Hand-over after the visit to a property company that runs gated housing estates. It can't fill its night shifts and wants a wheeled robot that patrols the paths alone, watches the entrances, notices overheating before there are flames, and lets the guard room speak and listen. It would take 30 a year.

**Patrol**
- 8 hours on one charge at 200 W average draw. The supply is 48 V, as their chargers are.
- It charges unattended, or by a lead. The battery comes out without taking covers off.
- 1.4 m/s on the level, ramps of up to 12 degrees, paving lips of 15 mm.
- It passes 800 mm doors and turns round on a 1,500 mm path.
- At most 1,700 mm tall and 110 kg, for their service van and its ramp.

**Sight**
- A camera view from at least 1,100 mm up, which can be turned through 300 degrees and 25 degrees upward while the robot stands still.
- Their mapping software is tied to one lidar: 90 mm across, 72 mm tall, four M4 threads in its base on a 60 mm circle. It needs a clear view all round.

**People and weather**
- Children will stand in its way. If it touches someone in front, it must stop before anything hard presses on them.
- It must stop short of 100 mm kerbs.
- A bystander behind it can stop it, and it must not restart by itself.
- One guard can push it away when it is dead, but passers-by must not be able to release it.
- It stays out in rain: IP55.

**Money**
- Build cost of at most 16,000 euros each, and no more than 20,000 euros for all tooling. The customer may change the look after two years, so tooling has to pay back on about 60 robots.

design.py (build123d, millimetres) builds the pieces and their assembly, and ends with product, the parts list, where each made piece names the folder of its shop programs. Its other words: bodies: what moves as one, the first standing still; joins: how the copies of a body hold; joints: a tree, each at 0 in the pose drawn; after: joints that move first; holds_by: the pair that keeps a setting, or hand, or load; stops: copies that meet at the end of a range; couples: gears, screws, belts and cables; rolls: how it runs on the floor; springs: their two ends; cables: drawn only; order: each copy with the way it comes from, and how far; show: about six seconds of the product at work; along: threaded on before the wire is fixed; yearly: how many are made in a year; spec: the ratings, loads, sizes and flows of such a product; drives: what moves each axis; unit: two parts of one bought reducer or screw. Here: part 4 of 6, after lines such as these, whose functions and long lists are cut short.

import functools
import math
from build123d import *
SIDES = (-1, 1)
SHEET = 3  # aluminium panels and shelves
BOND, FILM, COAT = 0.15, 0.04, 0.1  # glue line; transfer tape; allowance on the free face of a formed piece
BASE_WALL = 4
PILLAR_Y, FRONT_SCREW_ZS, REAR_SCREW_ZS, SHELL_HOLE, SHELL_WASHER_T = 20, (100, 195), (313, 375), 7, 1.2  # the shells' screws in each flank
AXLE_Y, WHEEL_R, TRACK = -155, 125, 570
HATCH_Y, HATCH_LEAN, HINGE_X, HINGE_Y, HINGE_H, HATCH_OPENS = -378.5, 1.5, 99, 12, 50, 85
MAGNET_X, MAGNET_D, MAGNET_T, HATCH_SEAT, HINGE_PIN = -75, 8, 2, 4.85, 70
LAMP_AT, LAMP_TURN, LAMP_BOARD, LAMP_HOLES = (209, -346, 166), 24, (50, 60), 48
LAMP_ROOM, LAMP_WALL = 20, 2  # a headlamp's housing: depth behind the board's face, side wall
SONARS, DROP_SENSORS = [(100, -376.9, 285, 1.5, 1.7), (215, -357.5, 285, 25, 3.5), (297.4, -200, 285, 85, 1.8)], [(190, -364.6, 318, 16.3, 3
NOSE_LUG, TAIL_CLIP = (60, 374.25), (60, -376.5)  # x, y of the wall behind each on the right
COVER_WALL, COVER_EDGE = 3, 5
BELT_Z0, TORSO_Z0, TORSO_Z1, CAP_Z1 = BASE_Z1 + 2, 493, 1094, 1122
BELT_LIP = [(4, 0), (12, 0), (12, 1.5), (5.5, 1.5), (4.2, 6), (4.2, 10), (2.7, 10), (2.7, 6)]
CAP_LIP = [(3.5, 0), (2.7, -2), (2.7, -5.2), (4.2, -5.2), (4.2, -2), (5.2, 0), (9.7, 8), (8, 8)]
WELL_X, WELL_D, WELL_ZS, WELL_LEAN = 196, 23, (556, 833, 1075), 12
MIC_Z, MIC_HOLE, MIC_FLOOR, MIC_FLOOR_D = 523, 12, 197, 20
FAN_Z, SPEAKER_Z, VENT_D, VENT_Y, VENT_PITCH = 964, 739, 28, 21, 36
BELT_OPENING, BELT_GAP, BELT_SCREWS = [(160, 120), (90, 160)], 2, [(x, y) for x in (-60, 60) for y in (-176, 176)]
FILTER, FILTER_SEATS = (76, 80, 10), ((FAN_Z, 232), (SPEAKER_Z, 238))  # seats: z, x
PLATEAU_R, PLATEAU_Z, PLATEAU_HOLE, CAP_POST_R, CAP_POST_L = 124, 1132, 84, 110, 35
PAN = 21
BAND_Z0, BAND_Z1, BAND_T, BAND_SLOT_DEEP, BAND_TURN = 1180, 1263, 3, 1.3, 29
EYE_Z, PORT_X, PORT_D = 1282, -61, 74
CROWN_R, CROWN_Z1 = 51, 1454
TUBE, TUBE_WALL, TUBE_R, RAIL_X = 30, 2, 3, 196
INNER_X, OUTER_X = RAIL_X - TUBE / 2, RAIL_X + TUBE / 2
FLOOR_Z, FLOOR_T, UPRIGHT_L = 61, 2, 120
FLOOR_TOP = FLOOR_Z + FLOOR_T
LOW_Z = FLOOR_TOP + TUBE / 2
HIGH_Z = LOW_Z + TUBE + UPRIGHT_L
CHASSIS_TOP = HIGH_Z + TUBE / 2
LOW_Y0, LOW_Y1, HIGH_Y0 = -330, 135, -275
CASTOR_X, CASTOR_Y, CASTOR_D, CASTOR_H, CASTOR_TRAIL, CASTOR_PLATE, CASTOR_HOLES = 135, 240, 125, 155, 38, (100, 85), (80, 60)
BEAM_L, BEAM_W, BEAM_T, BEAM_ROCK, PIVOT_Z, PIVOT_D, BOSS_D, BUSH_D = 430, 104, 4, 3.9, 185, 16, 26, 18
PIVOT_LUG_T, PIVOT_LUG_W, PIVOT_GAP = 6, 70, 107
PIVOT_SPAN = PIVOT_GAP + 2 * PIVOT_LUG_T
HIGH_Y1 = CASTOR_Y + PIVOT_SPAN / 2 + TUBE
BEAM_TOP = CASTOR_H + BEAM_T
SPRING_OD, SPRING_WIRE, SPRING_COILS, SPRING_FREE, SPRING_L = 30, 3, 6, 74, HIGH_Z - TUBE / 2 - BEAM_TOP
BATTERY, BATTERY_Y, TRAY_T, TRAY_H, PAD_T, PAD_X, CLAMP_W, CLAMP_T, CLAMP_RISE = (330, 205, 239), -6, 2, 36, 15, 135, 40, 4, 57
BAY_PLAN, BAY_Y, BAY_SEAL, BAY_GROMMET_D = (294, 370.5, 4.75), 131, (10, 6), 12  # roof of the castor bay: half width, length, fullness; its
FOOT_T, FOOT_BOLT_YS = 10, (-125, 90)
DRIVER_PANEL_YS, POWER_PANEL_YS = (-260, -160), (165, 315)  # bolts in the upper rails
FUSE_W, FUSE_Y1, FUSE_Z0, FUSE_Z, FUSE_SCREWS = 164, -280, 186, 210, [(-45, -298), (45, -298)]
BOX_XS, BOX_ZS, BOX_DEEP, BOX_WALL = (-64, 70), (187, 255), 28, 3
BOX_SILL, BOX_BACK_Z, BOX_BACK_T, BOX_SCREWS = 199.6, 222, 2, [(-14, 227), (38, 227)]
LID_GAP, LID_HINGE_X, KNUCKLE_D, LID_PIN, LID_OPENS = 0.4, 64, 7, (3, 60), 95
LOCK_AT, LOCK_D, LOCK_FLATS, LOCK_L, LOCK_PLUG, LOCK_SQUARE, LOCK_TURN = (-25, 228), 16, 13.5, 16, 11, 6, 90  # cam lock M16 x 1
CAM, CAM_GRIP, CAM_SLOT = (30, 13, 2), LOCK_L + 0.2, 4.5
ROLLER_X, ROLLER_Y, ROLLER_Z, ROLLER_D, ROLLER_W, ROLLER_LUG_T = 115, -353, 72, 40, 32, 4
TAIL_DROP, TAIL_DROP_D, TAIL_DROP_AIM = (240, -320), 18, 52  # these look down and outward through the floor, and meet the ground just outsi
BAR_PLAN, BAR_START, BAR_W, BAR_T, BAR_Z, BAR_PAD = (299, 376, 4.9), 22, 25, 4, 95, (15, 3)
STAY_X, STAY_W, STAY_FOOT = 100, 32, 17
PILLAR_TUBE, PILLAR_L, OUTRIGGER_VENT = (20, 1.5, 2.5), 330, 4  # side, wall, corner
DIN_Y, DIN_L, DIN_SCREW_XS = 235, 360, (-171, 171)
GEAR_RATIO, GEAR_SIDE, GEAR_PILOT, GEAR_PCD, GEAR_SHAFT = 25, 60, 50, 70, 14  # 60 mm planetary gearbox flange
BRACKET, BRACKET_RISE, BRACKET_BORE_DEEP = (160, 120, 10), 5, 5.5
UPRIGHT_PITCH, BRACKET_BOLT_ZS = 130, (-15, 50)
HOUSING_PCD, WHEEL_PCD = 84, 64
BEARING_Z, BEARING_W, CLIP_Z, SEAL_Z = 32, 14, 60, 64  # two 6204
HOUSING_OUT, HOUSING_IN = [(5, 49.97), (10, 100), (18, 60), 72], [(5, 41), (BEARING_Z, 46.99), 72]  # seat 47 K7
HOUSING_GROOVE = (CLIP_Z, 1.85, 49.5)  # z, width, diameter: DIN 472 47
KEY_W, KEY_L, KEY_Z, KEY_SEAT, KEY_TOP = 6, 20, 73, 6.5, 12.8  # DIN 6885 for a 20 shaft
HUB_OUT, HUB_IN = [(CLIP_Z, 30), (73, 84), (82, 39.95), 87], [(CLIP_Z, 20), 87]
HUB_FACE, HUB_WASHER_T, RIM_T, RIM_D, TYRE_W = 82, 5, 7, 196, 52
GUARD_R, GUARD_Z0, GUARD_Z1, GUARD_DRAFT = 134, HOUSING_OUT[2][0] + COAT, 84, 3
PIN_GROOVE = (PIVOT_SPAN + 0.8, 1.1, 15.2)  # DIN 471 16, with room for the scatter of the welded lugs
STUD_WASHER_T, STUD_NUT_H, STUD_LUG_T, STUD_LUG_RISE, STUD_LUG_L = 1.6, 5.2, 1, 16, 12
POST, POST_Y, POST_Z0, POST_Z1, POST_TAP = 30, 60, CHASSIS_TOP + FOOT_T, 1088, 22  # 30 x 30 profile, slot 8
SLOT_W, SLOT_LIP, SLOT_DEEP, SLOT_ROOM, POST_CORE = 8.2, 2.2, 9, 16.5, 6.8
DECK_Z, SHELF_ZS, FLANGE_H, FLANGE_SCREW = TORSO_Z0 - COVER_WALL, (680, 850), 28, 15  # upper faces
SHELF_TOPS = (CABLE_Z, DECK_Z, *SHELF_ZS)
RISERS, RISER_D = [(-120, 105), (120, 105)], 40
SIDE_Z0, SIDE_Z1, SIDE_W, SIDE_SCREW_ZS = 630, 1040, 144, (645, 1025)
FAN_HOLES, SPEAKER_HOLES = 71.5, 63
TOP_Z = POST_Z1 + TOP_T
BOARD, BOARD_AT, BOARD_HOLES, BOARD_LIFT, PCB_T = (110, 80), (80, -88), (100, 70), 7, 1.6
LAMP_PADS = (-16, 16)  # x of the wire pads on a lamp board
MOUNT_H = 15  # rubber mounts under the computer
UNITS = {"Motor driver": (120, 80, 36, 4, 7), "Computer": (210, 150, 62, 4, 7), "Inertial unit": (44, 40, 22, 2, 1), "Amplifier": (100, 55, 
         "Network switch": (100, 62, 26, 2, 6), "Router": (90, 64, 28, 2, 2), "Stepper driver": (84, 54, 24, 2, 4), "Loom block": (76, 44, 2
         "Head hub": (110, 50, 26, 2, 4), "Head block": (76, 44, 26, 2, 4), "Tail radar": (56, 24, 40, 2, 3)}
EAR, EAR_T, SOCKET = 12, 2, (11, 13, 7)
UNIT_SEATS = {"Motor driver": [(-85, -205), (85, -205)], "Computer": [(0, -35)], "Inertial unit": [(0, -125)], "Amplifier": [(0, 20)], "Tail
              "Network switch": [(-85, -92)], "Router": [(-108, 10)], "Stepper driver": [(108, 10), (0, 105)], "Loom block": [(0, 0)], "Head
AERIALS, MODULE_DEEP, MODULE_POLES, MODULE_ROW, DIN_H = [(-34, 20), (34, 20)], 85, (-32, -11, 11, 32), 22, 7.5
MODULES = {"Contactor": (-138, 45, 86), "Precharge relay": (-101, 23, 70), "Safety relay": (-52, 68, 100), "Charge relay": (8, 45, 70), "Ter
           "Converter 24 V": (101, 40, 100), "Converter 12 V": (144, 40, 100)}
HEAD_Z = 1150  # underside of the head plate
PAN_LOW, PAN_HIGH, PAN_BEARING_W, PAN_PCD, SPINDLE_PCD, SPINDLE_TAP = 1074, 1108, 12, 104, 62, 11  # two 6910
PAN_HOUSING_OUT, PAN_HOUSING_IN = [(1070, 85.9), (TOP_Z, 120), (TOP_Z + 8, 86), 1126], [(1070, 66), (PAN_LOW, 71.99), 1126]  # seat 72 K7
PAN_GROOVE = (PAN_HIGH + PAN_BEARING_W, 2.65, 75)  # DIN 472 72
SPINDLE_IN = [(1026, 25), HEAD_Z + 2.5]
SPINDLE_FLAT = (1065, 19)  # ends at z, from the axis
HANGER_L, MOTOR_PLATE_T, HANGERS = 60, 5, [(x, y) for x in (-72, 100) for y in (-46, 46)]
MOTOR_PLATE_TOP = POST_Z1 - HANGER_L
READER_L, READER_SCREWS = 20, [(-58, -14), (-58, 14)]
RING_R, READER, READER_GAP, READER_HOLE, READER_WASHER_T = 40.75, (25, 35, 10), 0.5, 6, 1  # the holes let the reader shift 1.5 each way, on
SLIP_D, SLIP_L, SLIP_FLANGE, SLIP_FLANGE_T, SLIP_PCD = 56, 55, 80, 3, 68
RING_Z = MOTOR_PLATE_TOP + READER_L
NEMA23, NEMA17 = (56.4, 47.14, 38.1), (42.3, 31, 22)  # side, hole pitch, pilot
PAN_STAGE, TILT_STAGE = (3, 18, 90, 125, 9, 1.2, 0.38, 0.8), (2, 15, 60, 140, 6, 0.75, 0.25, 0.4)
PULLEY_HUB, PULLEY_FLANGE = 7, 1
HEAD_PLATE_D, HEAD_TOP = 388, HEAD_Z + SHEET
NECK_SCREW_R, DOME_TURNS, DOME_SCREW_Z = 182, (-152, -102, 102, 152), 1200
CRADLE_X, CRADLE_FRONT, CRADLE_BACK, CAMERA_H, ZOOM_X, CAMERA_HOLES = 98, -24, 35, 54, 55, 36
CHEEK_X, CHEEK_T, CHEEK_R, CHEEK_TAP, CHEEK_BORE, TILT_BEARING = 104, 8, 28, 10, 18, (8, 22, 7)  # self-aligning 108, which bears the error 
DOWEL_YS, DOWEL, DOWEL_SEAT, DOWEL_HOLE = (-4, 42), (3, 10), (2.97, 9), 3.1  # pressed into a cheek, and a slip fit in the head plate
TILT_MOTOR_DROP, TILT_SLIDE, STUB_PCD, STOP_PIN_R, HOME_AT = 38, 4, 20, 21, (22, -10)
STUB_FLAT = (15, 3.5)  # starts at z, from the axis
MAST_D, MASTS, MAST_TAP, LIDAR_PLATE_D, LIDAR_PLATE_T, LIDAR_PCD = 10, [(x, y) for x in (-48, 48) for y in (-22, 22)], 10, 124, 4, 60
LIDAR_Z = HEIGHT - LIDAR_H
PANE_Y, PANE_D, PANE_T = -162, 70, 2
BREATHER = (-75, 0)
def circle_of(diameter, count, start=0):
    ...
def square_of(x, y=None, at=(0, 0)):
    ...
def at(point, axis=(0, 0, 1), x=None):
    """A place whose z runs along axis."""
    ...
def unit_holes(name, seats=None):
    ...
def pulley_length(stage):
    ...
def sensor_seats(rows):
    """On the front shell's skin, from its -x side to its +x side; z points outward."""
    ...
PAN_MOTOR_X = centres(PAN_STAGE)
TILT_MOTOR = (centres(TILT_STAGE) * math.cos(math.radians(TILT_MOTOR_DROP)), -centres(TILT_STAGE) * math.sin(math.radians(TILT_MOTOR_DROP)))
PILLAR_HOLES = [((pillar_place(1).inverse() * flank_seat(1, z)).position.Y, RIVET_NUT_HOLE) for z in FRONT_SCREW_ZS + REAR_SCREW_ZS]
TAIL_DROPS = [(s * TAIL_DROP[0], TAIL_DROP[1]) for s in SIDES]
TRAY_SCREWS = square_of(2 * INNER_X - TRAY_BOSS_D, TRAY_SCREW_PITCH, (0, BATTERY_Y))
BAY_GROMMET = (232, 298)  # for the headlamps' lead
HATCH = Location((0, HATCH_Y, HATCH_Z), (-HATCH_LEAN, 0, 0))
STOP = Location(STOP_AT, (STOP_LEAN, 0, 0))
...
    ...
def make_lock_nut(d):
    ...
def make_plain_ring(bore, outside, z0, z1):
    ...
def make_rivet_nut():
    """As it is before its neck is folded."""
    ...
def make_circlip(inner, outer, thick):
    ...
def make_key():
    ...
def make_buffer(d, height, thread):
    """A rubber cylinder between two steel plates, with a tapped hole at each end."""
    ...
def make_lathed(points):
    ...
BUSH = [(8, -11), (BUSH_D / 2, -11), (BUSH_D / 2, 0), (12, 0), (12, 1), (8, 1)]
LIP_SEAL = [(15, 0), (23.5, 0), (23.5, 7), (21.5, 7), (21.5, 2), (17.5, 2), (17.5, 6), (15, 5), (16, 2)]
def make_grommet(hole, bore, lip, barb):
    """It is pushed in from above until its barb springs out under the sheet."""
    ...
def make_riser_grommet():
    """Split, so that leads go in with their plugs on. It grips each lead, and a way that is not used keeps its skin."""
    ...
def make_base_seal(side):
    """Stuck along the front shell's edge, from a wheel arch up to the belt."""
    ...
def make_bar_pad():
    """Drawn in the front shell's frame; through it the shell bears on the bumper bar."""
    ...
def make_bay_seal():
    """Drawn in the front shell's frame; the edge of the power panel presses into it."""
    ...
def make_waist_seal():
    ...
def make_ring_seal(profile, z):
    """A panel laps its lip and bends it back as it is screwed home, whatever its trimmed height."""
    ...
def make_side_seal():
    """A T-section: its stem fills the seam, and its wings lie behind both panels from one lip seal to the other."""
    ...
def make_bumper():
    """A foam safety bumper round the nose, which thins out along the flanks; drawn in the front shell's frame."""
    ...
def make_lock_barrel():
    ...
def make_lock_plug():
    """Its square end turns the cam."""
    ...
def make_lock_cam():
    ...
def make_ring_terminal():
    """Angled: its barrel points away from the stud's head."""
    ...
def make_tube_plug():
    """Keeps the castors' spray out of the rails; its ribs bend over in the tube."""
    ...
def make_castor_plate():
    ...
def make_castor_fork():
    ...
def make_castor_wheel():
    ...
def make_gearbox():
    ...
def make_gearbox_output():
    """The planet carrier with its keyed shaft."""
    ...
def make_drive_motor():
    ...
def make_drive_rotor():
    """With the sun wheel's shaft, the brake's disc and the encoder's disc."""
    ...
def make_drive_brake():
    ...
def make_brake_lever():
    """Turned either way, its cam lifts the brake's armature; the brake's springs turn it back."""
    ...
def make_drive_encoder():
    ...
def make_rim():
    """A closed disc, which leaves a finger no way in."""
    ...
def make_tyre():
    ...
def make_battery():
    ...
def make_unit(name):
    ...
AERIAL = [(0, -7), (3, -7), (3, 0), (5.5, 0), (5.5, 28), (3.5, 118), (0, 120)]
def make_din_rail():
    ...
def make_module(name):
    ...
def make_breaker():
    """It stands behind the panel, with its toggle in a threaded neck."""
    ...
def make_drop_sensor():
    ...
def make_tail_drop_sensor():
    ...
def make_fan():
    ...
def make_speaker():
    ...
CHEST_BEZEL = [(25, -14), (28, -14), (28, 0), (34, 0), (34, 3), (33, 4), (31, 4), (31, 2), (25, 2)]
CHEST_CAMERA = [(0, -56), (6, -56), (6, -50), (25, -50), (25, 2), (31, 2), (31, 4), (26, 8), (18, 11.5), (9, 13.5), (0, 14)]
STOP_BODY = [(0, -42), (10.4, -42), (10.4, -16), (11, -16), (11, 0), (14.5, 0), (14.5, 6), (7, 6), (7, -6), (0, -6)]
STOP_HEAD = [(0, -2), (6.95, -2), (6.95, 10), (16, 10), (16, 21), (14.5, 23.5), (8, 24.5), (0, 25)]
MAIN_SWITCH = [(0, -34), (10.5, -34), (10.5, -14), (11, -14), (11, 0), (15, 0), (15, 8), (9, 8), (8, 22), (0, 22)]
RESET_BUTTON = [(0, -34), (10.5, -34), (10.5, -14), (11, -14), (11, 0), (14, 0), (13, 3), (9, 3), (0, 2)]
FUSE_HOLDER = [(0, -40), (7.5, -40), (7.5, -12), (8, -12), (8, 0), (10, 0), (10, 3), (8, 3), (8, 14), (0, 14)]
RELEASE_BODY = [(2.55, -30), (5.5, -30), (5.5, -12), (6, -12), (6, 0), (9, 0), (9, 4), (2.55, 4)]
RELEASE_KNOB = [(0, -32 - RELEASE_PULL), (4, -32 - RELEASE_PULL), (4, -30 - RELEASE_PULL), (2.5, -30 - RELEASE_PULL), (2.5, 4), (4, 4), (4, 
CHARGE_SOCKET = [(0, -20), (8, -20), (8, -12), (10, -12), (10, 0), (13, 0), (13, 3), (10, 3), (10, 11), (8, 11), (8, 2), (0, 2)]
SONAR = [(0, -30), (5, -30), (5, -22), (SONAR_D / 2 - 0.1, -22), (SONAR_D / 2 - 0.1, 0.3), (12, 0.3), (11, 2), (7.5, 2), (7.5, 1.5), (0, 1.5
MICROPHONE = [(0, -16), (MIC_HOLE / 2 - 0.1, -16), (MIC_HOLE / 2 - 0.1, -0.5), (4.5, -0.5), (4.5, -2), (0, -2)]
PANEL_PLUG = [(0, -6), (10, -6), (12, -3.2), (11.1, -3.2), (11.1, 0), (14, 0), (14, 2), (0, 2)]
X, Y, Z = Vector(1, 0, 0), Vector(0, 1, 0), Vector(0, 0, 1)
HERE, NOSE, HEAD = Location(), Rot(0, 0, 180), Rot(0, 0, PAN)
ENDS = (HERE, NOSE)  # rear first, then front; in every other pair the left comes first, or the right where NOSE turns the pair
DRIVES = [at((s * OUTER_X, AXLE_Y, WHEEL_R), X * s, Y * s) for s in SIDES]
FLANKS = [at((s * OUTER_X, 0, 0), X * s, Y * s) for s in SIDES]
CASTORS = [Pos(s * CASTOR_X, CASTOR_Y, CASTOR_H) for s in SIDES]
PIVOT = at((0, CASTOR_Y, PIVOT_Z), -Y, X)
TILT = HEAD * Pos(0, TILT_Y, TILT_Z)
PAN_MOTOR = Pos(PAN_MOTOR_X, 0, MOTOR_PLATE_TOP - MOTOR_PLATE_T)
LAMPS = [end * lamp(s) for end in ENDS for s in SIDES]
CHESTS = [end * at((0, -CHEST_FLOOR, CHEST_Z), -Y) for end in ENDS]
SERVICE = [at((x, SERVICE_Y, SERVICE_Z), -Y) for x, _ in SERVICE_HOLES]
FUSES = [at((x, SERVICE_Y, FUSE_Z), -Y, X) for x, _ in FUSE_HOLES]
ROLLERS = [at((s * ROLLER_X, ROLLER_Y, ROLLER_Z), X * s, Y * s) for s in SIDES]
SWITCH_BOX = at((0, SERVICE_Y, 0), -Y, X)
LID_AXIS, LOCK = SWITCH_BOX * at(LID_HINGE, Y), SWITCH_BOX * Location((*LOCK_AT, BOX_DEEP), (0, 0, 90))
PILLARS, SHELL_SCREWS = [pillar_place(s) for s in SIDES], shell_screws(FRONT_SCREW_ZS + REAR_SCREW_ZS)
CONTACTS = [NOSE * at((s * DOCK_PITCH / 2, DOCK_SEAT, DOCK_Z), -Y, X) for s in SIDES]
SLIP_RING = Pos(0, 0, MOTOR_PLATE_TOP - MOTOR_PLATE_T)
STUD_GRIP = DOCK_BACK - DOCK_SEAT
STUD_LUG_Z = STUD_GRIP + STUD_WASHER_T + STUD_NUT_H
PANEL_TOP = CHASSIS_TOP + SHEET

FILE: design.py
PULLEY_Z, PULLEY_X = MOTOR_PLATE_TOP + 0.5, CHEEK_X + CHEEK_T + 1
POSTS = square_of(2 * RAIL_X, 2 * POST_Y)
UNIT_FLOORS = {"Motor driver": Pos(0, 0, PANEL_TOP), "Inertial unit": Pos(0, 0, DECK_Z), "Amplifier": Pos(0, 0, DECK_Z), "Tail radar": Pos(0, 0, FLOOR_TOP),
               **dict.fromkeys(("Head hub", "Head block"), HEAD * Pos(0, 0, HEAD_TOP)), "Computer": Pos(0, 0, SHELF_ZS[0] + MOUNT_H), **{name: Pos(0, 0, SHELF_ZS[1]) for name in UPPER_UNITS}}


def ear(side, x):
    """On the tilt axis, so far out on that side; z points outward and y up."""
    return TILT * at((side * x, 0, 0), X * side, Y * side)


def over(points, z, frames=(HERE,)):
    return [frame * Pos(x, y, z) for frame in frames for x, y in points]


def under(points, z, frames=(HERE,)):
    return [place * Rot(180, 0, 0) for place in over(points, z, frames)]


def behind(places, distance):
    """The far side of what a screw clamps."""
    return [place * Pos(0, 0, -distance) * Rot(180, 0, 0) for place in places]


def set_screw(place, tip, length, z=PULLEY_HUB / 2):
    return place * at((tip + length, 0, z), X)


def unit_screws(*names):
    return [p for name in names for p in over(unit_holes(name), EAR_T, [UNIT_FLOORS[name]])]


AXIS = [(0, 0)]
TILT_MOTOR_SEAT = ear(1, CHEEK_X) * Pos(*TILT_MOTOR)
PLACES = {
    # chassis
    "Floor": over(AXIS, FLOOR_Z),
    "Lower rail": over([(s * RAIL_X, LOW_Y0) for s in SIDES], LOW_Z),
    "Upper rail": over([(s * RAIL_X, HIGH_Y0) for s in SIDES], HIGH_Z),
    "Cross tube": [Location((-INNER_X, y, z), (0, 0, -90)) for y, z in ((LOW_Y0 + TUBE / 2, LOW_Z), (LOW_Y1 - TUBE / 2, LOW_Z), (HIGH_Y0 + TUBE / 2, HIGH_Z),
                                                                      *((CASTOR_Y + s * (PIVOT_SPAN + TUBE) / 2, HIGH_Z) for s in SIDES))],
    "Upright": [at((s * RAIL_X, y, LOW_Z + TUBE / 2), X, Y) for s in SIDES for y in (AXLE_Y - UPRIGHT_PITCH / 2, AXLE_Y + UPRIGHT_PITCH / 2, LOW_Y1 - TUBE / 2)],
    "Large sleeve": over(BRACKET_BOLTS, 0, DRIVES) + over([(s * RAIL_X, y) for s in SIDES for y in FOOT_BOLT_YS], CHASSIS_TOP),
    "Small sleeve": over([(s * RAIL_X, y) for s in SIDES for y in DRIVER_PANEL_YS + POWER_PANEL_YS], CHASSIS_TOP),
    "Pivot lug": over(AXIS, PIVOT_GAP / 2, [PIVOT]) + over(AXIS, -PIVOT_SPAN / 2, [PIVOT]),
    "Tray boss": over(TRAY_SCREWS, FLOOR_TOP),
    "Pillar": PILLARS,
    "Outrigger": [Location((s * OUTER_X, PILLAR_Y, HIGH_Z), (0, 0, -s * 90)) for s in SIDES],
    "Bumper bar": over(AXIS, BAR_Z),
    "Bumper stay": [at((s * STAY_X - BAR_T / 2, 0, 0), X, Y) for s in SIDES],
    "Roller lug": [at((s * ROLLER_X + x, ROLLER_Y, ROLLER_Z), X, Y) for s in SIDES for x in (ROLLER_W / 2, -ROLLER_W / 2 - ROLLER_LUG_T)],
    **dict.fromkeys(("Tail roller", "Roller sleeve"), ROLLERS),
    "Roller bolt": over(AXIS, ROLLER_W / 2 + ROLLER_LUG_T, ROLLERS),
    "Battery tray": over([(0, BATTERY_Y)], FLOOR_Z - TRAY_T),
    "Tray screw": under(TRAY_SCREWS, FLOOR_Z - TRAY_T),
    "Battery": over([(0, BATTERY_Y)], FLOOR_Z),
    "Battery clamp": over([(0, BATTERY_Y)], POST_Z0),
    "Battery pad": over([(s * PAD_X, BATTERY_Y) for s in SIDES], POST_Z0 + CLAMP_RISE - PAD_T),
    "Clamp screw": over([(s * RAIL_X, BATTERY_Y) for s in SIDES], POST_Z0 + CLAMP_T),
    # castors
    "Castor beam": over([(0, CASTOR_Y)], CASTOR_H),
    "Beam boss": [PIVOT],
    "Beam bush": over(AXIS, BEAM_W / 2, [PIVOT]) + under(AXIS, -BEAM_W / 2, [PIVOT]),
    "Pivot pin": over(AXIS, -PIVOT_SPAN / 2, [PIVOT]),
    "Pivot circlip": over(AXIS, PIN_GROOVE[0] - PIVOT_SPAN / 2, [PIVOT]),
    "Beam spring": over([(s * RAIL_X, CASTOR_Y) for s in SIDES], BEAM_TOP),
    "Beam buffer": [p for z in (BEAM_TOP, BEAM_TOP + SPRING_L - 20) for p in over([(s * RAIL_X, CASTOR_Y) for s in SIDES], z)],
    "Buffer screw": under([(s * RAIL_X, CASTOR_Y) for s in SIDES], CASTOR_H),
    "Buffer bolt": over([(s * RAIL_X, CASTOR_Y) for s in SIDES], CHASSIS_TOP - TUBE + TUBE_WALL),
    "Castor plate": CASTORS,
    "Castor fork": [c * Rot(0, 0, 90) for c in CASTORS],
    "Castor wheel": [c * Rot(0, 0, 90) for c in CASTORS],
    "Castor bolt": under(square_of(*CASTOR_HOLES), -3, CASTORS),
    "Castor nut": over(square_of(*CASTOR_HOLES), BEAM_T, CASTORS),
    # wheel drives
    **dict.fromkeys(("Drive bracket", "Gearbox", "Gearbox output", "Drive motor", "Drive rotor", "Drive brake", "Brake lever", "Drive encoder", "Bearing housing", "Wheel shaft", "Wheel hub", "Rim", "Tyre"), DRIVES),
    "Gearbox screw": over(circle_of(GEAR_PCD, 4, 45), BRACKET[2] - BRACKET_BORE_DEEP, DRIVES),
    "Housing screw": over(circle_of(HOUSING_PCD, 4), HOUSING_OUT[2][0], DRIVES),
    **dict.fromkeys(("Wheel bearing inner", "Wheel bearing outer"), [d * Pos(0, 0, BEARING_Z + k * BEARING_W) for d in DRIVES for k in (0, 1)]),
    "Wheel circlip": over(AXIS, CLIP_Z, DRIVES),
    "Wheel seal": under(AXIS, SEAL_Z + 7, DRIVES),
    "Hub key": over([(KEY_SEAT, 0)], KEY_Z, DRIVES),
    "Hub washer": over(AXIS, HUB_OUT[-1], DRIVES),
    "Hub screw": over(AXIS, HUB_OUT[-1] + HUB_WASHER_T, DRIVES),
    "Wheel bolt": over(circle_of(WHEEL_PCD, 4, 45), HUB_FACE + RIM_T, DRIVES),
    "Bracket bolt": over(BRACKET_BOLTS, BRACKET[2], DRIVES),
    "Bracket nut": under(BRACKET_BOLTS, -TUBE, DRIVES),
    "Wheel guard": DRIVES,
    "Guard screw": over(circle_of(HOUSING_PCD, 4, 45), GUARD_Z0 + COVER_WALL, DRIVES),
    # power
    "Driver panel": over(AXIS, CHASSIS_TOP),
    "Power panel": [Location((0, 0, PANEL_TOP), (0, 180, 0))],
    "Tube plug": [at((s * RAIL_X, y, z), (0, 1, 0), (1, 0, 0)) for y, z in ((LOW_Y1, LOW_Z), (HIGH_Y1, HIGH_Z)) for s in SIDES],
    "Bay grommet": over([BAY_GROMMET], CHASSIS_TOP),
    "Panel bolt": over([(s * RAIL_X, y) for y in DRIVER_PANEL_YS + POWER_PANEL_YS for s in SIDES], PANEL_TOP),
    "DIN rail": over([(0, DIN_Y)], PANEL_TOP),
    "Rail screw": over([(x, DIN_Y) for x in DIN_SCREW_XS], PANEL_TOP + 1),
    **{name: over([(x, DIN_Y)], PANEL_TOP) for name, (x, _, _) in MODULES.items()},
    **{name: over(UNIT_SEATS[name], 0, [floor]) for name, floor in UNIT_FLOORS.items()},
    "Driver screw": unit_screws("Motor driver"),
    "Reset button": SERVICE[:1],
    "Main switch": SERVICE[1:2],
    "Charging socket": SERVICE[2:],
    "Fuse panel": [Location((0, 0, CHASSIS_TOP), (0, 180, 0))],
    "Fuse panel screw": over(FUSE_SCREWS, PANEL_TOP),
    **dict.fromkeys(("Breaker", "Breaker nut"), FUSES[:1]),
    **dict.fromkeys(("Release control", "Release knob"), FUSES[1:2]),
    "Converter fuse": FUSES[2:3],
    "Charge fuse": FUSES[3:],
    "Fuse nut": behind(FUSES[2:], SHEET),
    **dict.fromkeys(("Switch box", "Switch lid"), [SWITCH_BOX]),
    "Box screw": over(BOX_SCREWS, BOX_BACK_T, [SWITCH_BOX]),
    "Lid pin": [LID_AXIS],
    **dict.fromkeys(("Lock barrel", "Lock plug", "Lock cam"), [LOCK]),
    "Lock nut": behind([LOCK], BOX_WALL),
    "Cam screw": behind([LOCK], CAM_GRIP + CAM[2]),
    "Radar screw": unit_screws("Tail radar"),
    "Tail drop sensor": [at((x, y, FLOOR_Z), -Z, X * s) for s, (x, y) in zip(SIDES, TAIL_DROPS)],
    # base covers
    **dict.fromkeys(("Rear shell", "Right tail lens", "Left tail lens", "Diffuser", "Waist belt", "Torso cap"), [HERE]),
    **dict.fromkeys(("Belt seal", "Cap seal", "Waist seal", "Left base seal", "Right base seal"), [HERE]),
    **dict.fromkeys(("Front shell", "Right head lens", "Left head lens", "Right lamp housing", "Left lamp housing", "Dock block", "Bay seal", "Bumper", "Bar pad"), [NOSE]),
    **dict.fromkeys(("Right skirt", "Left skirt", "Torso panel", "Side seal"), list(ENDS)),
    "Tail lamp board": over(AXIS, -PCB_T, LAMPS[:2]),
    "Headlamp board": over(AXIS, -PCB_T, LAMPS[2:]),
    "Lamp grommet": under([(x, 0) for x in LAMP_PADS], -LAMP_ROOM, LAMPS[2:]),
    "Lamp screw": under([(0, s * LAMP_HOLES / 2) for s in SIDES], -PCB_T, LAMPS),
    "Shell lug": [at((s * NOSE_LUG[0], NOSE_LUG[1], PANEL_TOP), x=-Y) for s in SIDES],
    "Tail clip": [at((s * TAIL_CLIP[0], TAIL_CLIP[1], FLOOR_TOP), x=Y) for s in SIDES],
    "Rivet nut": over([(0, y) for y, _ in PILLAR_HOLES], PILLAR_TUBE[0] / 2, PILLARS),
    "Shell washer": SHELL_SCREWS,
    "Shell screw": over(AXIS, SHELL_WASHER_T, SHELL_SCREWS),
    **dict.fromkeys(("Hatch", "Hatch frame"), [HATCH]),
    "Hatch pin": over([(HINGE_X, HINGE_Y)], -HINGE_PIN / 2, [HATCH]),
    "Hatch magnet": [HATCH * at((MAGNET_X, HATCH_SEAT + s * (MAGNET_T + 0.1), 0), Y * -s) for s in SIDES],
    **dict.fromkeys(("Stop button", "Stop button head"), [STOP, PANEL_STOP]),
    "Stop button nut": behind([STOP], BASE_WALL + 0.3) + behind([PANEL_STOP], COVER_WALL + COAT),
    "Panel plug": [NOSE * PANEL_STOP],
    "Sonar": [NOSE * seat for seat in sensor_seats(SONARS)],
    "Drop sensor": [NOSE * seat for seat in sensor_seats(DROP_SENSORS)],
    "Dock contact": CONTACTS,
    "Ring terminal": over(AXIS, -STUD_LUG_Z, CONTACTS),
    # torso frame
    "Foot bar": over([(s * RAIL_X, 0) for s in SIDES], CHASSIS_TOP),
    "Foot bolt": over([(s * RAIL_X, y) for s in SIDES for y in FOOT_BOLT_YS], POST_Z0),
    "Post": over(POSTS, POST_Z0),
    "Foot screw": under(POSTS, CHASSIS_TOP),
    **{name: over(AXIS, z - SHEET) for name, z in zip(("Cable shelf", "Mid deck", "Computer shelf", "Upper shelf"), SHELF_TOPS)},
    "Grommet": [p for z in SHELF_TOPS[1:] for p in over(RISERS, z - SHEET)],

    "Shelf screw": [at((s * (OUTER_X - SLOT_DEEP), k * POST_Y, z + FLANGE_SCREW), X * s, Z) for z in SHELF_TOPS for s in SIDES for k in SIDES],
    "Belt screw": over(BELT_SCREWS, TORSO_Z0 + COAT),
    "Deck unit screw": unit_screws("Inertial unit", "Amplifier"),
    "Shelf unit screw": unit_screws(*UPPER_UNITS),
    "Computer mount": over(unit_holes("Computer"), SHELF_ZS[0]),
    "Mount screw": under(unit_holes("Computer"), SHELF_ZS[0] - SHEET),
    "Computer screw": unit_screws("Computer"),
    "Aerial": over(AERIALS, SHELF_ZS[1] + UNITS["Router"][2], [Pos(*UNIT_SEATS["Router"][0])]),
    "Board standoff": over(square_of(*BOARD_HOLES, BOARD_AT), SHELF_ZS[1] - SHEET),
    "Interface board": over([BOARD_AT], SHELF_ZS[1] + BOARD_LIFT),
    "Board screw": over(square_of(*BOARD_HOLES, BOARD_AT), SHELF_ZS[1] + BOARD_LIFT + PCB_T),
    "Side plate": FLANKS,
    "Side screw": [p * Rot(0, 0, 90) for p in over([(s * POST_Y, z) for s in SIDES for z in SIDE_SCREW_ZS], SHEET, FLANKS)],
    "Fan": over([(0, FAN_Z)], 0, FLANKS),
    "Fan screw": over(square_of(FAN_HOLES, at=(0, FAN_Z))[::3], SHEET, FLANKS),
    "Fan collar": over([(0, FAN_Z)], SHEET, FLANKS),
    "Speaker": over([(0, SPEAKER_Z)], 0, FLANKS),
    "Speaker screw": over(square_of(SPEAKER_HOLES, at=(0, SPEAKER_Z))[::3], SHEET, FLANKS),
    # torso covers
    **{name: [end * Pos(0, 0, z) * Rot(0, turn, 0) for end in ENDS for turn in (180, 0)] for name, z in zip(("Low well", "Middle well", "High well"), WELL_ZS)},
    "Well screw": [end * at((s * WELL_X, -POST_Y - POST / 2 - 3, z), -Y, Z) for end in ENDS for s in SIDES for z in WELL_ZS],
    **dict.fromkeys(("Chest camera", "Chest camera bezel"), CHESTS),
    "Chest camera nut": behind(CHESTS, COVER_WALL),
    "Microphone": [end * at((0, -MIC_FLOOR, MIC_Z), -Y) for end in ENDS],
    **dict.fromkeys(("Arm pod", "Forearm pod", "Arm seal", "Forearm seal"), [NOSE, HERE]),
    "Pod screw": over(POD_SCREWS, SHEET + 3, FLANKS),
    "Filter mat": [flank * Pos(0, z, x - OUTER_X) for flank in FLANKS for z, x in FILTER_SEATS],
    # pan
    "Top deck": over(AXIS, POST_Z1),
    "Top screw": over(POSTS, TOP_Z),
    **dict.fromkeys(("Pan housing", "Pan spacer"), [HERE]),
    "Pan housing screw": over(circle_of(PAN_PCD, 4, 45), PAN_HOUSING_OUT[2][0]),
    **dict.fromkeys(("Pan bearing inner", "Pan bearing outer"), over(AXIS, PAN_LOW) + over(AXIS, PAN_HIGH)),
    "Pan bore circlip": over(AXIS, PAN_GROOVE[0]),
    "Pan shaft circlip": over(AXIS, PAN_LOW - 2),
    "V-ring": over(AXIS, PLATEAU_Z),
    "Encoder ring": over(AXIS, RING_Z, [HEAD]),
    "Encoder reader": over(AXIS, RING_Z),
    "Spindle set screw": [set_screw(HEAD * Pos(0, 0, RING_Z), SPINDLE_FLAT[1], 8, 14), set_screw(HEAD * Pos(0, 0, PULLEY_Z), SPINDLE_FLAT[1], 8)],
    "Reader post": over(READER_SCREWS, MOTOR_PLATE_TOP),
    "Reader screw": over(READER_SCREWS, RING_Z + READER[2]),
    "Reader washer": under(READER_SCREWS, MOTOR_PLATE_TOP - MOTOR_PLATE_T),
    "Reader post screw": under(READER_SCREWS, MOTOR_PLATE_TOP - MOTOR_PLATE_T - READER_WASHER_T),
    **dict.fromkeys(("Slip ring", "Slip ring rotor"), [SLIP_RING]),
    "Slip ring screw": under(circle_of(SLIP_PCD, 3), -SLIP_FLANGE_T, [SLIP_RING]),
    "Pan pulley": over(AXIS, PULLEY_Z, [HEAD]),
    "Pan pinion": over([(PAN_MOTOR_X, 0)], PULLEY_Z),
    "Pan pinion set screw": [set_screw(Pos(PAN_MOTOR_X, 0, PULLEY_Z), 3.5, 4)],
    "Pan belt": over(AXIS, PULLEY_Z + (pulley_length(PAN_STAGE) + PULLEY_HUB) / 2),
    "Motor plate": over(AXIS, MOTOR_PLATE_TOP - MOTOR_PLATE_T),
    **dict.fromkeys(("Pan motor", "Pan rotor"), [PAN_MOTOR]),
    "Pan motor screw": under(square_of(NEMA23[1]), -5, [PAN_MOTOR]),
    "Hanger": over(HANGERS, MOTOR_PLATE_TOP),
    "Hanger screw": over(HANGERS, TOP_Z) + under(HANGERS, MOTOR_PLATE_TOP - MOTOR_PLATE_T),
    "Cap post": over(CAP_POSTS, TOP_Z),
    "Cap post screw": under(CAP_POSTS, POST_Z1),
    "Cap screw": over(CAP_POSTS[1:], PLATEAU_Z + COAT),
    "Pan stop": over(CAP_POSTS[:1], PLATEAU_Z + COAT),
    "Stop screw": over(CAP_POSTS[:1], PLATEAU_Z + COAT + 10),
    # head
    **dict.fromkeys(("Pan spindle", "Neck pan", "Neck seal", "Dome", "Window", "Thermal port", "Crown"), [HEAD]),
    "Left band": [HEAD * Rot(0, 0, BAND_TURN)],
    "Right band": [HEAD * Rot(0, 0, -BAND_TURN)],
    "Head plate": over(AXIS, HEAD_Z, [HEAD]),
    "Spindle screw": over(circle_of(SPINDLE_PCD, 4, 45), HEAD_TOP, [HEAD]),
    "Loom bush": over(AXIS, SPINDLE_IN[-1], [HEAD]) + under(AXIS, SPINDLE_IN[0][0], [HEAD]),
    "Breather": over([BREATHER], HEAD_TOP, [HEAD]),
    "Stop finger": under([(0, -CAP_POST_R)], HEAD_Z, [HEAD]),
    "Finger screw": over([(0, -CAP_POST_R)], HEAD_TOP, [HEAD]),
    "Neck screw": under(NECK_SCREWS, HEAD_Z - COVER_WALL, [HEAD]),
    "Head plate screw": under(MASTS + CHEEK_SCREWS, HEAD_Z, [HEAD]),
    "Hub unit screw": unit_screws("Head hub", "Head block"),
    "Dome bracket": [HEAD * Rot(0, 0, t) for t in DOME_TURNS],
    "Bracket insert": under(NECK_SCREWS[:4], HEAD_TOP, [HEAD]) + [HEAD * dome_screw(t, COVER_WALL + 0.1) for t in DOME_TURNS],
    "Dome screw": [HEAD * dome_screw(t) for t in DOME_TURNS],
    "Germanium pane": [HEAD * at((PORT_X, PANE_Y, EYE_Z), -Y)],
    "Lidar mast": over(MASTS, HEAD_TOP, [HEAD]),
    "Lidar plate": over(AXIS, LIDAR_Z - LIDAR_PLATE_T, [HEAD]),
    "Mast screw": over(MASTS, LIDAR_Z, [HEAD]),
    **dict.fromkeys(("Lidar", "Lidar cap"), over(AXIS, LIDAR_Z, [HEAD])),
    "Lidar screw": under(circle_of(LIDAR_PCD, 4), LIDAR_Z - LIDAR_PLATE_T, [HEAD]),
    "Lidar seal": over(AXIS, CROWN_Z1 - 5),
    # tilt
    "Idle cheek": [ear(-1, CHEEK_X)],
    "Drive cheek": [ear(1, CHEEK_X)],
    "Cheek dowel": under(CHEEK_DOWELS, HEAD_Z + DOWEL[1], [HEAD]),
    "Tilt spacer": [ear(1, CHEEK_X + TILT_BEARING[2])],
    **dict.fromkeys(("Tilt bearing inner", "Tilt bearing outer"), [ear(s, CHEEK_X) for s in SIDES]),
    "Idle stub": [ear(-1, CRADLE_X)],
    "Drive stub": [ear(1, CRADLE_X)],
    "Stub screw": under(circle_of(STUB_PCD, 3, 90), -SHEET, [ear(s, CRADLE_X) for s in SIDES]),
    "Cradle": over(AXIS, -CAMERA_H / 2 - SHEET, [TILT]),
    "Thermal camera": over([(PORT_X, 0)], 0, [TILT]),
    "Zoom camera": over([(ZOOM_X, 0)], 0, [TILT]),
    "Camera screw": under([(x, s * CAMERA_HOLES / 2) for x in (PORT_X, ZOOM_X) for s in SIDES], -CAMERA_H / 2 - SHEET, [TILT]),
    "Tilt stop pin": over([(0, STOP_PIN_R)], -10, [ear(-1, CHEEK_X)]),
    "Home sensor": over([(-HOME_AT[0], HOME_AT[1])], -5, [ear(-1, CHEEK_X)]),
    "Home sensor nut": over([(-HOME_AT[0], HOME_AT[1])], CHEEK_T, [ear(-1, CHEEK_X)]),
    **dict.fromkeys(("Tilt motor", "Tilt rotor"), [TILT_MOTOR_SEAT]),
    "Tilt motor screw": over(square_of(NEMA17[1]), CHEEK_T, [TILT_MOTOR_SEAT]),
    "Tilt pulley": [ear(1, PULLEY_X)],
    "Tilt pulley set screw": [set_screw(ear(1, PULLEY_X), STUB_FLAT[1], 6)],
    "Tilt pinion": [ear(1, PULLEY_X) * Pos(*TILT_MOTOR)],
    "Tilt pinion set screw": [set_screw(ear(1, PULLEY_X) * Pos(*TILT_MOTOR), 2, 4)],
    "Tilt belt": [ear(1, PULLEY_X + (pulley_length(TILT_STAGE) + PULLEY_HUB) / 2) * Rot(0, 0, -TILT_MOTOR_DROP)],
}
# Nuts sit behind their screws, by the thickness that these clamp.
for nut, screw, grip in (("Panel nut", "Panel bolt", SHEET + TUBE), ("Foot nut", "Foot bolt", FOOT_T + TUBE), ("Roller nut", "Roller bolt", ROLLER_W + 2 * ROLLER_LUG_T),
                         ("Stud washer", "Dock contact", STUD_GRIP), ("Stud nut", "Dock contact", STUD_GRIP + STUD_WASHER_T), ("Dock nut", "Dock contact", STUD_LUG_Z + STUD_LUG_T),
                         *((f"{name} nut", name, SHEET) for name in ("Reset button", "Main switch", "Charging socket", "Release control")),
                         ("Fuse clinch nut", "Fuse panel screw", 2 * SHEET), ("Flange clinch nut", "Shelf screw", POST - SLOT_DEEP + SHEET),
                         ("Fan nut", "Fan screw", SHEET + 25), ("Speaker nut", "Speaker screw", SHEET + 2), ("Pan motor nut", "Pan motor screw", 5 + MOTOR_PLATE_T),
                         ("Driver clinch nut", "Driver screw", EAR_T + SHEET), ("Rail clinch nut", "Rail screw", 1 + SHEET), ("Belt clinch nut", "Belt screw", COAT + COVER_WALL + SHEET),
                         ("Deck clinch nut", "Deck unit screw", EAR_T + SHEET), ("Shelf clinch nut", "Shelf unit screw", EAR_T + SHEET),
                         ("Pod clinch nut", "Pod screw", 3 + SHEET), ("Hub clinch nut", "Hub unit screw", EAR_T + SHEET), ("Box clinch nut", "Box screw", BOX_BACK_T + SHEET),
                         ("Radar clinch nut", "Radar screw", EAR_T + FLOOR_T), ("Tail sensor nut", "Tail drop sensor", FLOOR_T)):
    PLACES[nut] = behind(PLACES[screw], grip)
PLACES["Slot nut"] = [p * Pos(0, 0, -SHEET - SLOT_LIP) for screw in ("Side screw", "Well screw") for p in PLACES[screw]]

# A screw without a lock nut, and each set screw, is set with medium threadlocker; next to ABS and PC with a grade that suits plastics.
SCREWS = {
    "Tray screw": ("ISO7380", 6, 16), "Guard screw": ("ISO7380", 4, 8), "Stop screw": ("ISO7380", 4, 20),
    "Roller bolt": ("ISO4762", 8, 55), "Fuse panel screw": ("ISO7380", 4, 10), "Slip ring screw": ("ISO4762", 4, 8),
    "Clamp screw": ("ISO4762", 6, 10), "Buffer screw": ("ISO4762", 6, 10), "Buffer bolt": ("ISO4762", 6, 8), "Castor bolt": ("ISO4762", 8, 20),
    "Gearbox screw": ("ISO4762", 5, 14), "Housing screw": ("ISO4762", 6, 16), "Hub screw": ("ISO4762", 8, 20), "Wheel bolt": ("ISO4762", 8, 16),
    "Bracket bolt": ("ISO4762", 8, 50), "Panel bolt": ("ISO4762", 5, 40), "Rail screw": ("ISO7380", 4, 8), "Driver screw": ("ISO7380", 4, 8),
    "Lamp screw": ("TAPPING", 2.9, 9.5), "Shell screw": ("ISO7380", 5, 20), "Foot bolt": ("ISO4762", 8, 50), "Foot screw": ("ISO10642", 8, 25),
    "Shelf screw": ("ISO4762", 4, 30), "Belt screw": ("ISO7380", 4, 10), "Deck unit screw": ("ISO7380", 4, 8), "Shelf unit screw": ("ISO7380", 4, 8),
    "Mount screw": ("ISO7380", 4, 8), "Computer screw": ("ISO7380", 4, 6), "Board screw": ("ISO7380", 3, 6), "Side screw": ("ISO7380", 5, 10),
    "Fan screw": ("ISO7380", 4, 35), "Speaker screw": ("ISO7380", 4, 12), "Well screw": ("ISO4762", 5, 10), "Pod screw": ("ISO4762", 4, 10),
    "Top screw": ("ISO7380", 8, 20), "Pan housing screw": ("ISO4762", 5, 14), "Reader screw": ("ISO4762", 3, 16), "Reader post screw": ("ISO4762", 3, 12),
    "Pan motor screw": ("ISO4762", 5, 20), "Hanger screw": ("ISO4762", 6, 16), "Cap post screw": ("ISO7380", 4, 12), "Cap screw": ("ISO7380", 4, 10),
    "Spindle screw": ("ISO4762", 5, 12), "Finger screw": ("ISO7380", 4, 10), "Neck screw": ("ISO7380", 4, 14), "Head plate screw": ("ISO7380", 4, 10),
    "Hub unit screw": ("ISO7380", 4, 8), "Dome screw": ("ISO7380", 4, 10), "Mast screw": ("ISO7380", 4, 12), "Lidar screw": ("ISO7380", 4, 10),
    "Stub screw": ("ISO4762", 3, 6), "Camera screw": ("ISO7380", 3, 8), "Tilt motor screw": ("ISO4762", 3, 12),
    "Box screw": ("ISO7380", 4, 8), "Cam screw": ("ISO7380", 4, 6), "Radar screw": ("ISO7380", 4, 8),
}
LOCK_NUTS = {"Roller nut": 8, "Castor nut": 8, "Bracket nut": 8, "Foot nut": 8, "Dock nut": 6, "Panel nut": 5, "Pan motor nut": 5, "Fan nut": 4, "Speaker nut": 4}
SET_SCREWS = {"Spindle set screw": (4, 8), "Pan pinion set screw": (3, 4), "Tilt pulley set screw": (4, 6), "Tilt pinion set screw": (3, 4)}
STANDOFFS = {"Hanger": (6, HANGER_L, 10), "Cap post": (4, CAP_POST_L, 7), "Reader post": (3, READER_L, 5.5), "Stop finger": (4, 12, 7)}  # thread, length, across flats
# Pulleys: stage, is it the large one, bore, hub, set screw, direction of the belt.
PULLEYS = {"Pan pulley": (PAN_STAGE, True, 40, 56, 4, -PAN), "Pan pinion": (PAN_STAGE, False, 8, 16, 3),
           "Tilt pulley": (TILT_STAGE, True, 8, 20, 4, -TILT_MOTOR_DROP), "Tilt pinion": (TILT_STAGE, False, 5, 13, 3, -TILT_MOTOR_DROP)}


def copies(name, piece):
    return [place * piece for place in PLACES[name]]


if __name__ == "__main__":
    assembly = Compound(children=[
        *copies("Floor", make_floor()),  # Floor
        *copies("Lower rail", make_lower_rail()),  # Lower rail
        *copies("Upper rail", make_upper_rail()),  # Upper rail
        *copies("Cross tube", make_cross_tube()),  # Cross tube
        *copies("Upright", make_upright()),  # Upright
        *copies("Large sleeve", make_large_sleeve()),  # Large sleeve
        *copies("Small sleeve", make_small_sleeve()),  # Small sleeve
        *copies("Pivot lug", make_pivot_lug()),  # Pivot lug
        *copies("Tray boss", make_tray_boss()),  # Tray boss
        *copies("Pillar", make_pillar()),  # Pillar
        *copies("Outrigger", make_outrigger()),  # Outrigger
        *copies("Bumper bar", make_bumper_bar()),  # Bumper bar
        *copies("Bumper stay", make_bumper_stay()),  # Bumper stay
        *copies("Roller lug", make_roller_lug()),  # Roller lug
        *copies("Tail roller", make_plain_ring(12.1, ROLLER_D, 0.3 - ROLLER_W / 2, ROLLER_W / 2 - 0.3)),  # Tail roller
        *copies("Roller sleeve", make_plain_ring(8.2, 12, -ROLLER_W / 2, ROLLER_W / 2)),  # Roller sleeve
        *copies("Roller bolt", make_screw(*SCREWS["Roller bolt"])),  # Roller bolt
        *copies("Roller nut", make_lock_nut(LOCK_NUTS["Roller nut"])),  # Roller nut
        *copies("Battery tray", make_battery_tray()),  # Battery tray
        *copies("Tray screw", make_screw(*SCREWS["Tray screw"])),  # Tray screw
        *copies("Battery", make_battery()),  # Battery
        *copies("Battery clamp", make_battery_clamp()),  # Battery clamp
        *copies("Battery pad", make_battery_pad()),  # Battery pad
        *copies("Clamp screw", make_screw(*SCREWS["Clamp screw"])),  # Clamp screw
        *copies("Castor beam", make_castor_beam()),  # Castor beam
        *copies("Beam boss", make_beam_boss()),  # Beam boss
        *copies("Beam bush", make_lathed(BUSH)),  # Beam bush
        *copies("Pivot pin", make_pivot_pin()),  # Pivot pin
        *copies("Pivot circlip", make_circlip(PIN_GROOVE[2], 19.6, 1)),  # Pivot circlip
        *copies("Beam spring", make_beam_spring()),  # Beam spring
        *copies("Beam buffer", make_buffer(20, 20, 6)),  # Beam buffer
        *copies("Buffer screw", make_screw(*SCREWS["Buffer screw"])),  # Buffer screw
        *copies("Buffer bolt", make_screw(*SCREWS["Buffer bolt"])),  # Buffer bolt
        *copies("Castor plate", make_castor_plate()),  # Castor plate
        *copies("Castor fork", make_castor_fork()),  # Castor fork
        *copies("Castor wheel", make_castor_wheel()),  # Castor wheel
        *copies("Castor bolt", make_screw(*SCREWS["Castor bolt"])),  # Castor bolt
        *copies("Castor nut", make_lock_nut(LOCK_NUTS["Castor nut"])),  # Castor nut
        *copies("Drive bracket", make_drive_bracket()),  # Drive bracket
        *copies("Gearbox", make_gearbox()),  # Gearbox
        *copies("Gearbox output", make_gearbox_output()),  # Gearbox output
        *copies("Drive motor", make_drive_motor()),  # Drive motor
        *copies("Drive rotor", make_drive_rotor()),  # Drive rotor
        *copies("Drive brake", make_drive_brake()),  # Drive brake
        *copies("Brake lever", make_brake_lever()),  # Brake lever
        *copies("Drive encoder", make_drive_encoder()),  # Drive encoder
        *copies("Bearing housing", make_bearing_housing()),  # Bearing housing
        *copies("Wheel shaft", make_wheel_shaft()),  # Wheel shaft
        *copies("Wheel hub", make_wheel_hub()),  # Wheel hub
        *copies("Rim", make_rim()),  # Rim
        *copies("Tyre", make_tyre()),  # Tyre
        *copies("Gearbox screw", make_screw(*SCREWS["Gearbox screw"])),  # Gearbox screw
        *copies("Housing screw", make_screw(*SCREWS["Housing screw"])),  # Housing screw
        *copies("Wheel bearing inner", make_plain_ring(20, 28.6, 0, BEARING_W)),  # Wheel bearing inner
        *copies("Wheel bearing outer", make_plain_ring(29.2, 47, 0, BEARING_W)),  # Wheel bearing outer
        *copies("Wheel circlip", make_circlip(41, HOUSING_GROOVE[2], 1.75)),  # Wheel circlip
        *copies("Wheel seal", make_lathed(LIP_SEAL)),  # Wheel seal
        *copies("Hub key", make_key()),  # Hub key
        *copies("Hub washer", make_plain_ring(8.4, 30, 0, HUB_WASHER_T)),  # Hub washer
        *copies("Hub screw", make_screw(*SCREWS["Hub screw"])),  # Hub screw
        *copies("Wheel bolt", make_screw(*SCREWS["Wheel bolt"])),  # Wheel bolt
        *copies("Bracket bolt", make_screw(*SCREWS["Bracket bolt"])),  # Bracket bolt
        *copies("Bracket nut", make_lock_nut(LOCK_NUTS["Bracket nut"])),  # Bracket nut
        *copies("Wheel guard", make_wheel_guard()),  # Wheel guard
        *copies("Guard screw", make_screw(*SCREWS["Guard screw"])),  # Guard screw
        *copies("Driver panel", make_driver_panel()),  # Driver panel
        *copies("Power panel", make_power_panel()),  # Power panel
        *copies("Tube plug", make_tube_plug()),  # Tube plug
        *copies("Bay grommet", make_grommet(BAY_GROMMET_D, 4, 3, 0.8)),  # Bay grommet
        *copies("Panel bolt", make_screw(*SCREWS["Panel bolt"])),  # Panel bolt
        *copies("DIN rail", make_din_rail()),  # DIN rail
        *copies("Rail screw", make_screw(*SCREWS["Rail screw"])),  # Rail screw
        *copies("Breaker", make_breaker()),  # Breaker
        *copies("Contactor", make_module("Contactor")),  # Contactor
        *copies("Precharge relay", make_module("Precharge relay")),  # Precharge relay
        *copies("Charge relay", make_module("Charge relay")),  # Charge relay
        *copies("Safety relay", make_module("Safety relay")),  # Safety relay
        *copies("Terminal block", make_module("Terminal block")),  # Terminal block
        *copies("Converter 24 V", make_module("Converter 24 V")),  # Converter 24 V
        *copies("Converter 12 V", make_module("Converter 12 V")),  # Converter 12 V
        *copies("Motor driver", make_unit("Motor driver")),  # Motor driver
        *copies("Inertial unit", make_unit("Inertial unit")),  # Inertial unit
        *copies("Amplifier", make_unit("Amplifier")),  # Amplifier
        *copies("Head hub", make_unit("Head hub")),  # Head hub
        *copies("Head block", make_unit("Head block")),  # Head block
        *copies("Computer", make_unit("Computer")),  # Computer
        *copies("Network switch", make_unit("Network switch")),  # Network switch
        *copies("Router", make_unit("Router")),  # Router
        *copies("Stepper driver", make_unit("Stepper driver")),  # Stepper driver
        *copies("Loom block", make_unit("Loom block")),  # Loom block
        *copies("Driver screw", make_screw(*SCREWS["Driver screw"])),  # Driver screw
        *copies("Main switch", make_lathed(MAIN_SWITCH)),  # Main switch
        *copies("Main switch nut", hexagon(26, 4, 22)),  # Main switch nut
        *copies("Charging socket", make_lathed(CHARGE_SOCKET)),  # Charging socket
        *copies("Charging socket nut", hexagon(24, 3, 20)),  # Charging socket nut
        *copies("Reset button", make_lathed(RESET_BUTTON)),  # Reset button
        *copies("Reset button nut", hexagon(26, 4, 22)),  # Reset button nut
        *copies("Fuse panel", make_fuse_panel()),  # Fuse panel
        *copies("Fuse panel screw", make_screw(*SCREWS["Fuse panel screw"])),  # Fuse panel screw
        *copies("Breaker nut", hexagon(15, 3, 12)),  # Breaker nut
        *copies("Release control", make_lathed(RELEASE_BODY)),  # Release control
        *copies("Release knob", make_lathed(RELEASE_KNOB)),  # Release knob
        *copies("Release control nut", hexagon(15, 3, 12)),  # Release control nut
        *copies("Converter fuse", make_lathed(FUSE_HOLDER)),  # Converter fuse
        *copies("Charge fuse", make_lathed(FUSE_HOLDER)),  # Charge fuse
        *copies("Fuse nut", hexagon(19, 3, 16)),  # Fuse nut
        *copies("Switch box", make_switch_box()),  # Switch box
        *copies("Switch lid", make_switch_lid()),  # Switch lid
        *copies("Box screw", make_screw(*SCREWS["Box screw"])),  # Box screw
        *copies("Lid pin", make_plain_ring(0, LID_PIN[0], 0, LID_PIN[1])),  # Lid pin
        *copies("Lock barrel", make_lock_barrel()),  # Lock barrel
        *copies("Lock plug", make_lock_plug()),  # Lock plug
        *copies("Lock cam", make_lock_cam()),  # Lock cam
        *copies("Lock nut", hexagon(19, 2.5, LOCK_D)),  # Lock nut
        *copies("Cam screw", make_screw(*SCREWS["Cam screw"])),  # Cam screw
        *copies("Tail radar", make_unit("Tail radar")),  # Tail radar
        *copies("Radar screw", make_screw(*SCREWS["Radar screw"])),  # Radar screw
        *copies("Tail drop sensor", make_tail_drop_sensor()),  # Tail drop sensor
        *copies("Tail sensor nut", hexagon(24, 4, TAIL_DROP_D)),  # Tail sensor nut
        *copies("Rear shell", make_rear_shell()),  # Rear shell
        *copies("Right tail lens", make_right_lens()),  # Right tail lens
        *copies("Left tail lens", make_left_lens()),  # Left tail lens
        *copies("Waist belt", make_waist_belt()),  # Waist belt
        *copies("Torso cap", make_torso_cap()),  # Torso cap
        *copies("Belt seal", make_ring_seal(BELT_LIP, TORSO_Z0)),  # Belt seal
        *copies("Cap seal", make_ring_seal(CAP_LIP, TORSO_Z1)),  # Cap seal
        *copies("Front shell", make_front_shell()),  # Front shell
        *copies("Right head lens", make_right_lens()),  # Right head lens
        *copies("Left head lens", make_left_lens()),  # Left head lens
        *copies("Right lamp housing", make_right_lamp_housing()),  # Right lamp housing
        *copies("Left lamp housing", make_left_lamp_housing()),  # Left lamp housing
        *copies("Lamp grommet", make_grommet(BAY_GROMMET_D, 4, 3, 0.8)),  # Lamp grommet
        *copies("Bumper", make_bumper()),  # Bumper
        *copies("Dock block", make_dock_block()),  # Dock block
        *copies("Bay seal", make_bay_seal()),  # Bay seal
        *copies("Bar pad", make_bar_pad()),  # Bar pad
        *copies("Left base seal", make_base_seal(-1)),  # Left base seal
        *copies("Right base seal", make_base_seal(1)),  # Right base seal
        *copies("Waist seal", make_waist_seal()),  # Waist seal
        *copies("Diffuser", make_diffuser()),  # Diffuser
        *copies("Right skirt", make_right_skirt()),  # Right skirt
        *copies("Left skirt", make_left_skirt()),  # Left skirt
        *copies("Torso panel", make_torso_panel()),  # Torso panel
        *copies("Side seal", make_side_seal()),  # Side seal
        *copies("Tail lamp board", make_lamp_board()),  # Tail lamp board
        *copies("Headlamp board", make_lamp_board()),  # Headlamp board
        *copies("Lamp screw", make_screw(*SCREWS["Lamp screw"])),  # Lamp screw
        *copies("Shell lug", make_shell_lug()),  # Shell lug
        *copies("Tail clip", make_tail_clip()),  # Tail clip
        *copies("Rivet nut", make_rivet_nut()),  # Rivet nut
        *copies("Shell washer", make_plain_ring(5.3, 15, 0, SHELL_WASHER_T)),  # Shell washer
        *copies("Shell screw", make_screw(*SCREWS["Shell screw"])),  # Shell screw
        *copies("Hatch", make_hatch()),  # Hatch
        *copies("Hatch frame", make_hatch_frame()),  # Hatch frame
        *copies("Hatch pin", make_plain_ring(0, 4, 0, HINGE_PIN)),  # Hatch pin
        *copies("Hatch magnet", make_plain_ring(0, MAGNET_D, 0, MAGNET_T)),  # Hatch magnet
        *copies("Stop button", make_lathed(STOP_BODY)),  # Stop button
        *copies("Stop button head", make_lathed(STOP_HEAD)),  # Stop button head
        *copies("Stop button nut", make_plain_ring(22, 29, 0, 6)),  # Stop button nut
        *copies("Panel plug", make_lathed(PANEL_PLUG)),  # Panel plug
        *copies("Sonar", make_lathed(SONAR)),  # Sonar
        *copies("Drop sensor", make_drop_sensor()),  # Drop sensor
        *copies("Dock contact", make_dock_contact()),  # Dock contact
        *copies("Stud washer", make_plain_ring(6.4, 12, 0, STUD_WASHER_T)),  # Stud washer
        *copies("Stud nut", hexagon(10, STUD_NUT_H, 6)),  # Stud nut
        *copies("Ring terminal", make_ring_terminal()),  # Ring terminal
        *copies("Foot bar", make_foot_bar()),  # Foot bar
        *copies("Foot bolt", make_screw(*SCREWS["Foot bolt"])),  # Foot bolt
        *copies("Post", make_post()),  # Post
        *copies("Foot screw", make_screw(*SCREWS["Foot screw"])),  # Foot screw
        *copies("Cable shelf", make_cable_shelf()),  # Cable shelf
        *copies("Mid deck", make_mid_deck()),  # Mid deck
        *copies("Computer shelf", make_computer_shelf()),  # Computer shelf
        *copies("Upper shelf", make_upper_shelf()),  # Upper shelf
        *copies("Grommet", make_riser_grommet()),  # Grommet
        *copies("Shelf screw", make_screw(*SCREWS["Shelf screw"])),  # Shelf screw
        *copies("Belt screw", make_screw(*SCREWS["Belt screw"])),  # Belt screw
        *copies("Deck unit screw", make_screw(*SCREWS["Deck unit screw"])),  # Deck unit screw
        *copies("Shelf unit screw", make_screw(*SCREWS["Shelf unit screw"])),  # Shelf unit screw
        *copies("Computer mount", make_buffer(15, MOUNT_H, 4)),  # Computer mount
        *copies("Mount screw", make_screw(*SCREWS["Mount screw"])),  # Mount screw
        *copies("Computer screw", make_screw(*SCREWS["Computer screw"])),  # Computer screw
        *copies("Aerial", make_lathed(AERIAL)),  # Aerial
        *copies("Board standoff", make_plain_ring(3, 4.2, 0, SHEET + BOARD_LIFT)),  # Board standoff
        *copies("Interface board", make_interface_board()),  # Interface board
        *copies("Board screw", make_screw(*SCREWS["Board screw"])),  # Board screw
        *copies("Side plate", make_side_plate()),  # Side plate
        *copies("Side screw", make_screw(*SCREWS["Side screw"])),  # Side screw
        *copies("Fan", make_fan()),  # Fan
        *copies("Fan screw", make_screw(*SCREWS["Fan screw"])),  # Fan screw
        *copies("Fan collar", make_fan_collar()),  # Fan collar
        *copies("Speaker", make_speaker()),  # Speaker
        *copies("Speaker screw", make_screw(*SCREWS["Speaker screw"])),  # Speaker screw
        *copies("Low well", make_low_well()),  # Low well
        *copies("Middle well", make_middle_well()),  # Middle well

        *copies("High well", make_high_well()),  # High well
        *copies("Well screw", make_screw(*SCREWS["Well screw"])),  # Well screw
        *copies("Chest camera", make_lathed(CHEST_CAMERA)),  # Chest camera
        *copies("Chest camera bezel", make_lathed(CHEST_BEZEL)),  # Chest camera bezel
        *copies("Chest camera nut", make_plain_ring(56, 68, 0, 6)),  # Chest camera nut
        *copies("Microphone", make_lathed(MICROPHONE)),  # Microphone
        *copies("Arm pod", make_arm_pod()),  # Arm pod
        *copies("Forearm pod", make_forearm_pod()),  # Forearm pod
